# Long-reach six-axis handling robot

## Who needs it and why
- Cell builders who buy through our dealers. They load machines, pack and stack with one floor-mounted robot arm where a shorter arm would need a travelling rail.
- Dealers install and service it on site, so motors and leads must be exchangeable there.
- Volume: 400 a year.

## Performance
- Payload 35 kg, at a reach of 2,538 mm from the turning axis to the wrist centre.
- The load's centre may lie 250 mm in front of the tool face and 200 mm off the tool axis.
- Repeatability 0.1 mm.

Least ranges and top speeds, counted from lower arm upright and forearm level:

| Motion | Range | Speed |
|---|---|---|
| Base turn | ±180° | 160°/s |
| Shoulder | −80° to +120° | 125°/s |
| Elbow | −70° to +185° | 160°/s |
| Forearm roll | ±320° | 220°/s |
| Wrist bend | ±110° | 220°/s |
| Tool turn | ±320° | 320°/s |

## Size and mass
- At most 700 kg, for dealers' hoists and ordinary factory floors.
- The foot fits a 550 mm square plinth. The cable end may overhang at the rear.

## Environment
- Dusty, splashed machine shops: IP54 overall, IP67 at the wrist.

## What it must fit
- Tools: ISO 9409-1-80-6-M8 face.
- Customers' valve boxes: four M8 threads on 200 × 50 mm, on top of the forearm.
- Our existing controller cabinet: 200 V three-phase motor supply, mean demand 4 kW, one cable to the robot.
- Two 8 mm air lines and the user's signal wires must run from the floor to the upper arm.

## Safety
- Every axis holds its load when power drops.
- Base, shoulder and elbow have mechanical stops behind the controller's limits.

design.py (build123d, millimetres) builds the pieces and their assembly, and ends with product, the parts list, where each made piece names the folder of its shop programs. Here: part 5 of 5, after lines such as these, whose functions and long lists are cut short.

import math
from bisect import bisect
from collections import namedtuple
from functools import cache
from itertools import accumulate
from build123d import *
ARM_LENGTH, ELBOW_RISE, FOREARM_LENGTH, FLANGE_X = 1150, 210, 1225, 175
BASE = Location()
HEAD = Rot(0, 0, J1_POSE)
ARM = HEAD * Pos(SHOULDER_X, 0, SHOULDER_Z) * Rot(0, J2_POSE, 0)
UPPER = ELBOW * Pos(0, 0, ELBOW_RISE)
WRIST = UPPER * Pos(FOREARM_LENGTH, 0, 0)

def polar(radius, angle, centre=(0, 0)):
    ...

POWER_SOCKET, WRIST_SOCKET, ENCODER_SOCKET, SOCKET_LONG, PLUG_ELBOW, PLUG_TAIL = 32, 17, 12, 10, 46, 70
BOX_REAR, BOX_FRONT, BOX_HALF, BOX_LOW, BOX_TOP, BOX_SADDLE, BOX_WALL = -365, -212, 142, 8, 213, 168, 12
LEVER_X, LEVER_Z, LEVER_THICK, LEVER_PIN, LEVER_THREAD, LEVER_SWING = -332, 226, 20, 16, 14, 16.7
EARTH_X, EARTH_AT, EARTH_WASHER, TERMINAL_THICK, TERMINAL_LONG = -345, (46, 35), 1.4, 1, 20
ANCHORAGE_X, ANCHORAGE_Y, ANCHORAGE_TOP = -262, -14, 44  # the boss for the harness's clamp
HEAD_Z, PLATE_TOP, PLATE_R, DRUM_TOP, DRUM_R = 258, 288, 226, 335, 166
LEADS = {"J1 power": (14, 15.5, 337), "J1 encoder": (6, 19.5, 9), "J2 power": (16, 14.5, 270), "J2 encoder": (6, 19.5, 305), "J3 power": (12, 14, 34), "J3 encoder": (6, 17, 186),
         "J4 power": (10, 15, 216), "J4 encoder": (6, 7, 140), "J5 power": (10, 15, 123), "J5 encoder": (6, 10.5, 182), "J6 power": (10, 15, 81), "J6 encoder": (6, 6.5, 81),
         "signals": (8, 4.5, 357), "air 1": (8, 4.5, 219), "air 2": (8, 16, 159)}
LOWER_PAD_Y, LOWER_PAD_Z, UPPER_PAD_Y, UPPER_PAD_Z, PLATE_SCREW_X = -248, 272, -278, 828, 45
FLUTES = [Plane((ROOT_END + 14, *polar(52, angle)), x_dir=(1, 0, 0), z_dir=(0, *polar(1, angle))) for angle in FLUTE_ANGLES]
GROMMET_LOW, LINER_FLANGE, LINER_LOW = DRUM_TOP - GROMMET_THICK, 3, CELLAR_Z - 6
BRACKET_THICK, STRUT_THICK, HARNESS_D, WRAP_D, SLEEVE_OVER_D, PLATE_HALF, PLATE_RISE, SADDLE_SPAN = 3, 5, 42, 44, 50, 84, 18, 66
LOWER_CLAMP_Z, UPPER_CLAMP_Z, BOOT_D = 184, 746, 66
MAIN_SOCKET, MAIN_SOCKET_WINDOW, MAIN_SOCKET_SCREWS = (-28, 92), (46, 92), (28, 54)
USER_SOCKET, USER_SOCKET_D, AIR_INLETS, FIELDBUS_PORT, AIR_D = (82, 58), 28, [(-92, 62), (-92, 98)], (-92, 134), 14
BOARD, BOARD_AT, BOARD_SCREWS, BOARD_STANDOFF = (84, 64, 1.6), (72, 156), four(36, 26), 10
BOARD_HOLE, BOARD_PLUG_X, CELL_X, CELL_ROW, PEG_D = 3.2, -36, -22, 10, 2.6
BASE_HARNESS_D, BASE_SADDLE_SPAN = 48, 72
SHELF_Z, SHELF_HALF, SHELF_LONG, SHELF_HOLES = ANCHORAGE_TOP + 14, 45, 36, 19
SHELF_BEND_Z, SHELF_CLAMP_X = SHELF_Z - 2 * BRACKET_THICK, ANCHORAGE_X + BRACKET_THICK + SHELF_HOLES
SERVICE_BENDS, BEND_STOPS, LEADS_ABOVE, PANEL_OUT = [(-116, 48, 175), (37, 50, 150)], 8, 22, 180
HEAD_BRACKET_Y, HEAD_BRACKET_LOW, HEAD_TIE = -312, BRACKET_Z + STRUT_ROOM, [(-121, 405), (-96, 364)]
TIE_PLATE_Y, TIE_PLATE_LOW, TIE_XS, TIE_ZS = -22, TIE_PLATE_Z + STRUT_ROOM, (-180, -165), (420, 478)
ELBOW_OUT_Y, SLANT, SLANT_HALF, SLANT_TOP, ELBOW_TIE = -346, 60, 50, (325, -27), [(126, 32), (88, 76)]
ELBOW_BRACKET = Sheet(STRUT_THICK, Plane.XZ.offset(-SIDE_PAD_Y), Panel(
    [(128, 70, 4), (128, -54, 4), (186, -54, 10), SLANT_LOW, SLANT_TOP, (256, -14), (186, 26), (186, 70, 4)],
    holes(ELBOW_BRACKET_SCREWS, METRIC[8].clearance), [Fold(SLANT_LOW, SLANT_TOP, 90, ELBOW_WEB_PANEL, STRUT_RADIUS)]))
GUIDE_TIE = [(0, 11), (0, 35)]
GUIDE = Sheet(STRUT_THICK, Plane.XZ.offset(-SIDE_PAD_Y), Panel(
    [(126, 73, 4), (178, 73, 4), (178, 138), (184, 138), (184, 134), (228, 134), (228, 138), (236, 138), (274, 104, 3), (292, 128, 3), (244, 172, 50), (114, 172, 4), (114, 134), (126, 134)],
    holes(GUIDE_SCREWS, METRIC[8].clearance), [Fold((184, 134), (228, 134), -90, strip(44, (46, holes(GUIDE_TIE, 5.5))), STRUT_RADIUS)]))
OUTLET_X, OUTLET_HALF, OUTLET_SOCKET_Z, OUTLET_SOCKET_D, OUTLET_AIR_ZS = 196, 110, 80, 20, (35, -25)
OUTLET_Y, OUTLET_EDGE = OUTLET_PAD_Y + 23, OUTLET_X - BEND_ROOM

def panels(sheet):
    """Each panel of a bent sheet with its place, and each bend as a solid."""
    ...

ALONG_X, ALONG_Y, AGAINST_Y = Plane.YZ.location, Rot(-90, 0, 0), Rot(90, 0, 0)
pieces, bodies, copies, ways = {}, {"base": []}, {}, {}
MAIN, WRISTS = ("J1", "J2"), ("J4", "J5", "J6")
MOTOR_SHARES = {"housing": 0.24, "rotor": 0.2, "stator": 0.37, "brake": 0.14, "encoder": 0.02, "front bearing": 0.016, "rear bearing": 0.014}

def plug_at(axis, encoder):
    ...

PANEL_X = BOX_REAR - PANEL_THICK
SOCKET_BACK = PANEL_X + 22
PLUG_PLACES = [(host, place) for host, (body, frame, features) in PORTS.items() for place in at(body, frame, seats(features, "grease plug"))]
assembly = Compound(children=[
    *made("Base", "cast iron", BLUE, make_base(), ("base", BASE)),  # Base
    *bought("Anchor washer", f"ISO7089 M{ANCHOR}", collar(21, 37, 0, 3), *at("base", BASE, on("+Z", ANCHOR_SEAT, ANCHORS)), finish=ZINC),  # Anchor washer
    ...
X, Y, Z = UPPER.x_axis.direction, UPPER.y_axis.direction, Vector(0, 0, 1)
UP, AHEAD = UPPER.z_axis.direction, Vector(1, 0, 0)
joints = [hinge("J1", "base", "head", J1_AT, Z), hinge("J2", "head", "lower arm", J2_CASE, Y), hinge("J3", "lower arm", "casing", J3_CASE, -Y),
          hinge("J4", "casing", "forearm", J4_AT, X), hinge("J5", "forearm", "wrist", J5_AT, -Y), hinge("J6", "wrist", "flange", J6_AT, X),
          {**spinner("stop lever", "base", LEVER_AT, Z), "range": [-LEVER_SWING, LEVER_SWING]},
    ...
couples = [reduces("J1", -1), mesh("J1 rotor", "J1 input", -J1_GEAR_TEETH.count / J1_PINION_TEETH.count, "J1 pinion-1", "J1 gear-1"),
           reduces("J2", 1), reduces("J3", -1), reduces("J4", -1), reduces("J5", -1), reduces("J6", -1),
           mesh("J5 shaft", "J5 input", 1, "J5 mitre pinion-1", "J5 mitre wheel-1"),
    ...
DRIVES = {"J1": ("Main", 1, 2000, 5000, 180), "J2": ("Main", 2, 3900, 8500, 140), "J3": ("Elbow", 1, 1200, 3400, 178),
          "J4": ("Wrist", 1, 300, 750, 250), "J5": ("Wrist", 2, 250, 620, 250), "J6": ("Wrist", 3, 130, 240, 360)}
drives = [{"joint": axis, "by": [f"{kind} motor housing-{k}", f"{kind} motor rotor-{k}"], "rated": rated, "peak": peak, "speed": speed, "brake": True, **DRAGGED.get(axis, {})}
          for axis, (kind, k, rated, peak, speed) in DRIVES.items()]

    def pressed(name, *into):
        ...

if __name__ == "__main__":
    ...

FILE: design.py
    joins = [["Zero plate-1", "J1 reducer case-1", "glue"],
             *pressed("Cable tube", "Base-1"), *pressed("Tube liner", "Cable tube-1"), *pressed("Tube seal", "Turning head-1"), *pressed("Harness grommet", "Turning head-1"), *pressed("Core cap", "Lower arm-1"),
             *pressed("Dowel", "Lower arm-1", "Lower arm-1", "Elbow casing-1", "Casing cover-1", "J4 reducer carrier-1"), *pressed("Cover dowel", "Elbow casing-1"),
             *pressed("J1 dowel", "J1 reducer carrier-1"), *pressed("Wrist dowel", "Wrist housing-1", "J6 reducer carrier-1"),
             *pressed("Stop pin", "Lower arm-1"), *pressed("Stop sleeve", "Stop pin-1"), *pressed("J1 pinion bearing inner", "J1 pinion-1"), *pressed("J4 shaft seal", "Upper arm tube-1"),
             *[join for axis in WRISTS for join in pressed(f"{axis} shaft", f"{axis} gear-1") + pressed(f"{axis} shaft key", f"{axis} shaft-1")],
             *pressed("J6 gear bearing inner", "J6 gear-1"), *pressed("J6 gear bearing outer", "Elbow casing-1", "J5 gear-1"),
             *pressed("J5 gear bearing inner", "J5 gear-1"), *pressed("J5 gear bearing outer", "J4 gear-1"),
             *pressed("J4 gear bearing inner", "J4 gear-1"), *pressed("J4 gear bearing outer", "Casing cover-1"),
             *pressed("J6 steady bearing outer", "J5 shaft-1"), *pressed("Steady bearing outer", "J4 reducer carrier-1"),
             *pressed("J5 pinion bearing inner", "J5 mitre pinion-1"), *pressed("J5 pinion bearing outer", "Forearm-1"),
             *[join for name in ("J6 pinion bearing", "J6 tail bearing") for join in pressed(f"{name} inner", "J6 mitre pinion-1") + pressed(f"{name} outer", "J5 mitre pinion-1")],
             *pressed("Pinion cap", "J6 mitre pinion-1"), *pressed("End cap", "Forearm-1"), *pressed("Cheek seal", "Forearm-1"), *pressed("Cheek bearing outer", "Forearm-1"),
             *pressed("Cross bearing inner", *["First cross shaft-1"] * 2, *["Second cross shaft-1"] * 2), *pressed("Cross bearing outer", *["Bearing sleeve-1"] * 2, *["Bearing sleeve-2"] * 2),
             *pressed("J5 mitre wheel", "J5 reducer input-1"), *pressed("J6 mitre wheel", "J6 reducer input-1"),
             *pressed("Seal ring", "J6 reducer case-1"), *pressed("Flange seal", "Seal ring-1")]

    # ============================================================ order of assembly
    def put(names, way=None, travel=60):
        """One step. A piece's name stands for all its copies; screws come along their own axis."""
        listed = [copy for name in ([names] if isinstance(names, str) else names) for copy in copies.get(name, [name])]
        return {"put": listed, "from": ways[listed[0]] if way is None else way, "travel": travel}

    def some(name, first, last):
        return copies[name][first - 1:last]

    def bench(name, way, travel, first, *later):
        """Built aside, then fitted as one."""
        return [{"group": name, "steps": [{"put": put(first, Z)["put"]}, *later]}, put(f"@{name}", way, travel)]

    def bearing(name, k=1):
        return [f"{name} inner-{k}", f"{name} outer-{k}"]

    def grease(host):
        return [put(copy, travel=25) for copy, (piece, _) in zip(copies["Grease plug"], PLUG_PLACES) if piece == host]

    def clamp(k, name, saddle_copy, way):
        """The harness is laid in its saddle before the plate goes on."""
        return bench(name, way, 160 if name == "Base bracket" else 60, name, put(saddle_copy), put(some("Saddle screw", 2 * k - 1, 2 * k)), put(some("Saddle nut", 2 * k - 1, 2 * k)))

    def geared_shaft(axis, *later):
        """The gear, warmed to 150 C at most, slides on up to the shoulder of the shaft, whose end is chilled in liquid nitrogen; so no force passes a bearing or the shaft's length."""
        return bench(f"{axis} shaft", X, 1100, f"{axis} shaft", put(f"{axis} shaft key", Y), put(f"{axis} gear", -X), *later)

    def flutes(name):
        return [{"put": some(name, 3 * k + 1, 3 * k + 3), "path": [X * 105, Plane(UPPER * flute.location).z_dir * 60]} for k, flute in enumerate(FLUTES)]

    SUN_GEARS = ("J2 reducer input", "J3 reducer input")

    def reducer(axis, way, *later):
        parts = [name for name in pieces if name.startswith(f"{axis} reducer ") and name not in SUN_GEARS]
        return [*bench(f"{axis} reducer", way, 800 if axis == "J4" else 200, parts, put(f"{axis} case O-ring", -way, 90), *later), put(f"{axis} case screw")]

    def motor(axis, way, *later):
        kind, k = DRIVES[axis][:2]
        size, n = ("Main", k) if axis in MAIN else ("Upper", int(axis[1]) - 2)
        parts = [f"{name}-{k}" for name in pieces if name.startswith(f"{kind} motor ") and name.partition(" motor ")[2] in MOTOR_SHARES]
        return [*bench(f"{axis} motor", way, 200, parts, put(f"{size} motor O-ring-{n}", -way, 70), *later), put(some(f"{size} motor screw", 4 * n - 3, 4 * n))]

    def cartridge(k, shaft):
        """A cross shaft in its sleeve, then its spur gear."""
        return [*bench(f"cartridge {k}", Y, 90, f"Bearing sleeve-{k}", put(bearing("Cross bearing", 2 * k - 1), -Y), put(f"Cross shaft shim-{k}", -Y), put(shaft, -Y, 70), put(f"Bearing spacer-{k}"), put(bearing("Cross bearing", 2 * k), Y)),
                put(some("Sleeve screw", 4 * k - 3, 4 * k)), put(f"Spur gear-{k}"), put(f"Spur gear washer-{k}"), put(f"Spur gear screw-{k}")]

    order = [
        *bench("base", Z, 60, "Base", put("Floor gasket", -Z), put("Floor plate", -Z), put("Floor plate screw")), put("Anchor washer"), put("Anchor bolt", travel=70), *grease("Base"),
        put("Cable tube", Z, 230), put("Tube liner", Z, 230), *reducer("J1", Z), put("Zero plate"), put("J1 output O-ring"), put("J1 dowel"), put("J1 gear", Z, 80), put("J1 gear screw"), put("Stop lever"), put("Lever pin"),
        *bench("head", Z, 120, "Turning head", put("Tube seal", -Z, 70)), put("J1 output screw", travel=210), put("Harness grommet", travel=25), *grease("Turning head"),
        put("Stop buffer-1", travel=20), put(some("Buffer screw", 1, 2), travel=30),
        *motor("J1", Z, put("J1 pinion", -Z), put("J1 pinion screw", travel=130), put(bearing("J1 pinion bearing"), -Z)),
        *reducer("J2", -Y), *motor("J2", Y, put(SUN_GEARS[0], -Y), put("J2 input screw", travel=110)), put("J2 output O-ring"),
        put("Head bracket", Z), put("Head bracket screw", travel=25), put("Tie plate", Z), put("Tie plate screw"),
        *bench("lower arm", -Y, 120, "Lower arm", put("Stop buffer-2"), put(some("Buffer screw", 3, 4)), put("Stop pin"), put("Stop sleeve"), put(some("Dowel", 1, 2))),
        put("J2 output screw", travel=130), put("J2 large screw", travel=130),
        *grease("Lower arm"), put("Core cap"), *clamp(1, "Lower harness plate", "Saddle clamp-1", -Y), *clamp(2, "Upper harness plate", "Saddle clamp-2", -Y), put("Harness plate screw"),
        *bench("elbow", Y, 80, "Elbow casing", put(["Cover dowel", "Dowel-3"]), put("Casing gasket", X), put(bearing("J6 gear bearing"), X, 100),
               *geared_shaft("J6"), *geared_shaft("J5", put(bearing("J6 gear bearing", 2), -X), put(bearing("J6 steady bearing"), -X, 230), put(bearing("J6 steady bearing", 2), X, 230)),
               *geared_shaft("J4", put(bearing("J5 gear bearing"), -X)),
               *bench("casing cover", X, 1100, "Casing cover", put("Stack shim", -X), put(bearing("J4 gear bearing"), -X), put("Tube O-ring", X), put("Dowel-4")), put("Casing cover washer"), put("Casing cover screw"),
               *bench("tube", X, 1000, "Upper arm tube", put("J4 shaft seal", X), *grease("Upper arm tube")), put("Tube washer"), put("Tube screw"),
               *reducer("J4", X, put(bearing("Steady bearing"), X), put("J4 output O-ring"), put("Dowel-5"), *grease("J4 reducer case")),
               *reducer("J3", -Y), *motor("J3", Y, put(SUN_GEARS[1], -Y), put("J3 input screw", travel=110)), put("J3 output O-ring"), *grease("Elbow casing")),
        put("J3 output screw", travel=170),
        *bench("forearm", X, 700, "Forearm", put(bearing("Cheek bearing"), Y), put("Cheek seal"),
               *bench("mitre pinions", X, 190, "J5 mitre pinion", *[put(what, -X, 90) for what in ("J5 pinion shim-1", bearing("J5 pinion bearing"), "J5 pinion shim-2", "J5 pinion ring")],
                      put(bearing("J6 tail bearing"), X), put("Tail bearing ring", X), put(bearing("J6 pinion bearing"), X), put("J6 pinion shim-1", X), put("J6 mitre pinion", X, 140), put("Pinion cap", X),
                      put("Tail sleeve", -X, 100), put("Tail shim", -X), put("J6 pinion ring", -X)), *[put(copy) for copy in copies["Keeper screw"]], put("End cap"), *grease("Forearm"),
               *bench("wrist", X, 180, "Wrist housing", *reducer("J6", X, put("J6 wheel shim", -X), put("J6 mitre wheel", -X)), *cartridge(2, "Second cross shaft"), put("Seal ring"), put("Flange seal"),
                      put("Wrist dowel-2"), put("Tool flange"), put("Tool flange screw"), *grease("Wrist housing")),
               *reducer("J5", -Y, put("J5 wheel shim", Y), put("J5 mitre wheel", Y), put("J5 output O-ring")), put("Wrist dowel-1"), put("J5 cover"), put("Sleeve O-ring"), *cartridge(1, "First cross shaft"),
               put("J5 cover screw"), put("J5 output screw"), *grease("J5 cover"), put("Cheek gasket", Y), put("Gear cover", Y), put("Gear cover screw"), *grease("Gear cover")),
        *flutes("J4 output washer"), *flutes("J4 output screw"),
        # The wrist motors, whose brakes would hold the shafts, come after the splines have found their teeth
        *[step for axis in WRISTS for step in motor(axis, -X, put(f"{axis} pinion", X), put(f"Pinion screw-{WRISTS.index(axis) + 1}", travel=80))],
        put("Elbow bracket", -Y), put("Harness guide", -Y), put("Elbow bracket screw"), put("Top plate", UP), put("Top plate screw"), put("Lead guard", -UP), put("Lead guard screw"),
        *bench("outlets", Y, 40, "Outlet bracket", put(some("Air coupling", 3, 4)), put(some("Air coupling nut", 3, 4)), put("Outlet socket"), put("Outlet socket nut")), put("Outlet bracket screw"),
        *[put(copy, travel=14) for name in ("Power plug", "Wrist power plug", "Encoder plug") for copy in copies[name]],
        *clamp(3, "Base bracket", "Base saddle", -AHEAD), put("Base bracket screw", travel=130), put("Earth washer"), put("Earth terminal"), put("Earth screw"), put("Panel gasket", -AHEAD),
        *bench("panel", -AHEAD, PANEL_OUT, "Connector panel", put("Main socket"), put("Socket screw"), put("Socket nut"), put("User socket"), put("User socket nut"), put(some("Air coupling", 1, 2)), put(some("Air coupling nut", 1, 2)),
               put("Fieldbus port"), put("Fieldbus port nut"), put("Board spacer"), put("Spacer screw"), put("Battery board"), put("Board screw")),
        put("Panel screw"),
    ]

    # ============================================================ cables
    FRAMES = {"base": BASE, "head": HEAD, "lower arm": ARM, "casing": UPPER}

    def spots(body, *points):
        return [(body, (FRAMES[body] * Pos(*point)).position) for point in points]

    def route(*stops):
        """Each stop with the direction in which the cable passes it, where none is given."""
        near = [(stops[max(k - 1, 0)][1], stop[1], stops[min(k + 1, len(stops) - 1)][1]) for k, stop in enumerate(stops)]
        unit = lambda v: v.normalized() if v.length else v
        return [(*stop[:2], stop[2] if stop[2:] else (unit(here - last) + unit(following - here)).normalized()) for stop, (last, here, following) in zip(stops, near)]

    def cable(d, through, finish="black rubber"):
        return {"d": d, "finish": finish, "through": [list(stop) for stop in through]}

    # The harness: from the socket round the service loop, up through the hollow J1 reducer, out along the lower arm, and over the elbow casing
    IN_BASE = [*[(*stop, AHEAD) for stop in spots("base", *[(SHELF_CLAMP_X + side * 24, ANCHORAGE_Y, SHELF_Z + BASE_HARNESS_D / 2) for side in (-1, 1)])], *spots("base", (-150, -8, 58)),
               (*spots("base", (-66, 0, 40))[0], AHEAD), *spots("base", (-19, 0, 59)), *[(*stop, Z) for stop in spots("base", (0, 0, LINER_LOW), (0, 0, GROMMET_LOW - 4)) + spots("head", (0, 0, DRUM_TOP + 4))]]
    BOOT = spots("head", (-8, -8, 378), (-46, -36, 430), (-110, -58, 452))
    HEAD_LOOP = spots("head", (-190, -64, 450), (-252, -100, 398), (-266, -180, 374), (-236, -252, 364), (-172, -280, 364))  # passes under the lower arm when that lies on its rear stop
    SHOULDER_LOOP = spots("head", (-80, -282, 390)) + spots("lower arm", (-106, -296, -52), (-36, -304, -20), (0, -298, 60), (0, -294, LOWER_CLAMP_Z - 44))
    ALONG_ARM = spots("lower arm", (0, -294, LOWER_CLAMP_Z + 44), (-2, -304, 400), (-2, -318, 560), (0, -324, UPPER_CLAMP_Z - 44))
    ELBOW_LOOP = spots("lower arm", (-4, -324, UPPER_CLAMP_Z + 44), (-34, -342, 885), (-64, -350, 985), (-44, -326, 1078), (36, -290, 1128)) + spots("casing", (160, -312, -152))
    OVER_BRACKET = spots("casing", (274, -304, -50), (306, -244, -2), (316, -172, 30), (298, -120, 90), (250, -104, 144))
    OVER_CASING = spots("casing", (184, -106, 157), (138, -68, 158), (135, 10, 158), (135, 96, 160), (112, 170, 162), (50, 204, 150))
    clamped = [(*spots("lower arm", (0, y - PLATE_RISE - BRACKET_THICK - HARNESS_D / 2, z))[0], ARM.z_axis.direction) for y, z in ((LOWER_PAD_Y, LOWER_CLAMP_Z), (UPPER_PAD_Y, UPPER_CLAMP_Z))]
    trunk = route(*IN_BASE, *BOOT, *HEAD_LOOP, *SHOULDER_LOOP, clamped[0], *ALONG_ARM, clamped[1], *ELBOW_LOOP, *spots("casing", (222, -316, -123)), *OVER_BRACKET, *OVER_CASING)

    def untwisted(stops):
        """The bundle's zero direction at each stop, carried on from the cable tube."""
        return list(accumulate((way for *_, way in stops), lambda side, way: (side - way * side.dot(way)).normalized(), initial=-AHEAD))[1:]

    def service_loop(side):
        """Planes across the bundle from the socket to the saddle, their x in its zero direction. The bends do not twist it."""
        planes, rolled = [Plane(IN_BASE[0][1], x_dir=side, z_dir=AHEAD)], 0
        for roll, radius, angle in SERVICE_BENDS:
            rolled -= roll
            start, pivot = planes[-1].location, Rot(0, 0, rolled) * Pos(radius, 0, 0)
            planes += [Plane(start * pivot * Rot(0, -angle * (k + 1) / BEND_STOPS, 0) * pivot.inverse()) for k in range(BEND_STOPS)]
        last = planes[-1].x_dir
        return [Plane((SOCKET_BACK, MAIN_SOCKET[0], MAIN_SOCKET[1] + LEADS_ABOVE), x_dir=(0, last.Y, last.Z), z_dir=AHEAD), *planes[:0:-1]]

    sides = untwisted(trunk[:len(IN_BASE)][::-1])[::-1] + untwisted(trunk[len(IN_BASE):])
    loop = service_loop(sides[0])
    SERVICE_LOOP = [("base", plane.origin, plane.z_dir) for plane in loop]
    trunk, sides = SERVICE_LOOP + trunk, [plane.x_dir for plane in loop] + sides

    def stretch(first, last):
        places = [stop[:2] for stop in trunk]
        return slice(places.index(first[:2]), places.index(last[:2]) + 1)

    def strand(lead, first, last):
        """A lead's way along the harness."""
        u, v = polar(*LEADS[lead][1:])
        return [(body, point + side * u + way.cross(side) * v, way) for (body, point, way), side in list(zip(trunk, sides))[stretch(first, last)]]

    def motor_lead(lead, *points):
        axis, encoder = lead[:2], lead.endswith("encoder")
        body, place = plug_at(axis, encoder)
        elbow = not encoder and axis not in WRISTS
        tail = place * (Pos(PLUG_TAIL, 0, PLUG_ELBOW) * ALONG_X if elbow else Pos(0, 0, 14 + (ENCODER_SOCKET if encoder else WRIST_SOCKET)))
        fork = HEAD_LOOP[0] if axis in MAIN else OVER_CASING[-1]
        return cable(LEADS[lead][0], route(*strand(lead, SERVICE_LOOP[0], fork), *spots(body, *points), (body, tail.position, -tail.z_axis.direction)))

    def user_lead(lead, inlet, z, fork, *points):
        """From its inlet by those points into the service loop, at that stop."""
        start, end = spots("base", (PANEL_X + 14, *inlet))[0], spots("casing", (OUTLET_X - 14, OUTLET_Y, z))[0]
        return cable(LEADS[lead][0], route((*start, AHEAD), *spots("base", *points), *strand(lead, SERVICE_LOOP[fork], OVER_CASING[-2]), *spots("casing", (52, OUTLET_Y + 10, 136), (66, OUTLET_Y + 4, z + 10)), (*end, X)))

    def sleeve(d, first, last, finish="#c9ccca fabric"):
        return cable(d, trunk[stretch(first, last)], finish)

    def tie(body, mouths, way, reach, half):
        """A cable tie from one hole in a bracket round the harness to the other; the harness's middle lies reach from them."""
        a, b = (Vector(mouth) for mouth in mouths)
        middle, across = (a + b) / 2 + way * reach, (b - a).normalized() * half
        return cable(4, route(*spots(body, a, middle - across, middle + way * half, middle + across, b)), "white plastic")

    def mouths(sheet, spots_on_tab, level):
        return [(panels(sheet)[0][-1][1] * Pos(*spot, level)).position for spot in spots_on_tab]

    # Rails, all from the cabinet through the main socket. U, V, W and earth for each motor from its own 200 V drive, in ETFE robot cable for 150 C: J2 31 A, 70 A for seconds, 10 mm2; J1 21 A and 52 A, 6 mm2;
    # J3 13 A and 36 A, 2.5 mm2; J4 to J6 7 A and 14 A, 1.5 mm2. J1 and J2 take the socket's 100 A poles, J3 those of 40 A, the wrist those of 16 A.
    # 24 V 1.5 A for each brake from its brake output. 5 V 0.2 A and a serial pair for each encoder, and 3.6 V from the fused battery board, joined to the encoder leads at the socket.
    # Each motor has a power lead (windings, earth and brake) and an encoder lead. The socket's earth pole bonds the panel, and a 10 mm2 lead the base. Two air lines and the user signals end at the outlet bracket.
    # The breaker, each drive's overload trip and the stop button, which cuts the drives and the brake supply, are in the cabinet. There is no fan.
    # The harness is held by the grommet, four brackets' ties and three saddles, which squeeze its rubber wrap; between them it hangs free, with enough in each loop for its axis's whole range.
    cables = [
        motor_lead("J1 power", (-262, -36, 430), (-280, 40, 410), (-250, 104, 420)),
        motor_lead("J1 encoder", (-250, -40, 466), (-256, 30, 490), (-214, 84, 570), (-190, 110, 636)),
        motor_lead("J2 power", (-262, -34, 400), (-256, 60, 346), (-176, 192, 350), (-70, 226, 372), (4, 186, 388)),
        motor_lead("J2 encoder", (-266, -36, 390), (-262, 60, 332), (-176, 206, 344), (-60, 242, 366), (90, 244, 385)),
        motor_lead("J3 power", (-60, 208, 126), (-150, 200, 70), (-178, 204, -10), (-150, 194, -90)),
        motor_lead("J3 encoder", (-70, 224, 110), (-150, 222, 20), (-140, 246, -120), (-76, 268, -200)),
        motor_lead("J4 power", (-60, 198, 112), (-142, 186, 50), (-140, 174, -40)),
        motor_lead("J4 encoder", (-70, 204, 138), (-176, 166, 84), (-196, 130, -20)),
        motor_lead("J5 power", (-50, 204, 150), (-128, 186, 138), (-132, 174, 82)),
        motor_lead("J5 encoder", (-60, 190, 152), (-160, 150, 134), (-170, 124, 82)),
        motor_lead("J6 power", (-50, 186, 160), (-140, 120, 140), (-168, 20, 104), (-130, -46, 78)),
        motor_lead("J6 encoder", (-60, 194, 164), (-170, 120, 128), (-232, 30, 84), (-200, -46, 32)),
        user_lead("signals", USER_SOCKET, OUTLET_SOCKET_Z, 3, (-314, 66, 72), (-266, 38, 110)),
        user_lead("air 1", AIR_INLETS[0], OUTLET_AIR_ZS[0], 5, (-330, -94, 70), (-300, -108, 112), (-232, -92, 142)),
        user_lead("air 2", AIR_INLETS[1], OUTLET_AIR_ZS[1], 8, (-338, -92, 102), (-286, -106, 146), (-226, -118, 126)),
        cable(6, route((*spots("base", (EARTH_X - 5, EARTH_AT[0] - TERMINAL_LONG, EARTH_AT[1]))[0], Vector(0, -1, 0)), *spots("base", (-328, -2, 40), (-284, 20, 48), (-274, 62, 78), (-300, 48, 110), (-318, -8, 76)),
                       (*spots("base", (SOCKET_BACK, MAIN_SOCKET[0] + 10, MAIN_SOCKET[1] - 30))[0], -AHEAD)), "#7ab51d plastic"),
        cable(4, route((*spots("base", (BOX_REAR + BOARD_STANDOFF + BOARD[2] + 6, BOARD_AT[0] + BOARD_PLUG_X, BOARD_AT[1]))[0], AHEAD), *spots("base", (-330, 30, 148), (-326, 20, 134)),
                       (*spots("base", (SOCKET_BACK, MAIN_SOCKET[0] + 14, MAIN_SOCKET[1] - 8))[0], -AHEAD))),
        sleeve(BASE_HARNESS_D + 2, IN_BASE[0], IN_BASE[1], "black rubber"), *[sleeve(SLEEVE_OVER_D, run[0], run[-1]) for run in (IN_BASE[1:-1], HEAD_LOOP, SHOULDER_LOOP, ALONG_ARM, ELBOW_LOOP, OVER_BRACKET)],
        *[tie("head", [(x, TIE_PLATE_Y, z) for z in TIE_ZS], Vector(0, -1, 0), 40, 28) for x in TIE_XS], tie("head", [(x, HEAD_BRACKET_Y, z) for x, z in HEAD_TIE], Vector(0, 1, 0), 30, 24),
        tie("casing", mouths(ELBOW_BRACKET, ELBOW_TIE, 0), Vector(0, 1, 0), 29, 24), tie("casing", mouths(GUIDE, GUIDE_TIE, STRUT_THICK), Z, 32, 23),
        sleeve(BOOT_D, BOOT[0], BOOT[-1], "#6f7571 fabric"), sleeve(HARNESS_D, OVER_CASING[2], OVER_CASING[-1], "#6f7571 fabric"),
        *[sleeve(WRAP_D, before[-1], after[0], "black rubber") for before, after in ((HEAD_LOOP, SHOULDER_LOOP), (SHOULDER_LOOP, ALONG_ARM), (ALONG_ARM, ELBOW_LOOP), (ELBOW_LOOP, OVER_BRACKET))],
    ]

    product = {
        "name": "Six-axis handling robot GP35L", "yearly": 400, "pieces": pieces, "bodies": bodies, "joins": joins, "joints": joints, "couples": couples, "order": order, "cables": cables,
        "stops": [{"joint": "stop lever", "at": side * LEVER_SWING, "between": ["Stop lever-1", "Base-1"]} for side in (-1, 1)],
        "followers": [{"joint": "stop lever", "between": ["Stop lever-1", "Turning head-1"], "pushed": True}],
        "tools": [{"on": "Tool flange-1", "at": (WRIST * Pos(FLANGE_X, 0, 0)).position, "payload_kg": 35}],
        "stands": False, "mounted": ["Base-1", *copies["Anchor bolt"]],
        "spec": {"grams": 600000, "volts": 200, "watts": 4000, "ip": 54, "mates": [["Tool flange-1", "PCD 80"]]},
        "show": [{"move": {"J1": -55, "J2": 72, "J3": 8, "J5": -58}, "seconds": 1.4},
                 {"move": {"J1": -55, "J2": 92, "J3": 12, "J5": -42, "J6": 90}, "seconds": 0.7},
                 {"move": {"J1": -10, "J2": 40, "J3": 35, "J4": 90, "J5": -60, "J6": 200}, "seconds": 1.2},
                 {"move": {"J1": 70, "J2": 75, "J3": 30, "J4": -90, "J5": 70, "J6": -170}, "seconds": 1.5},
                 {"move": {"J1": 0, "J2": 0, "J3": 0, "J4": 0, "J5": 0, "J6": 0}, "seconds": 1.4}],
        "drives": drives,
    }
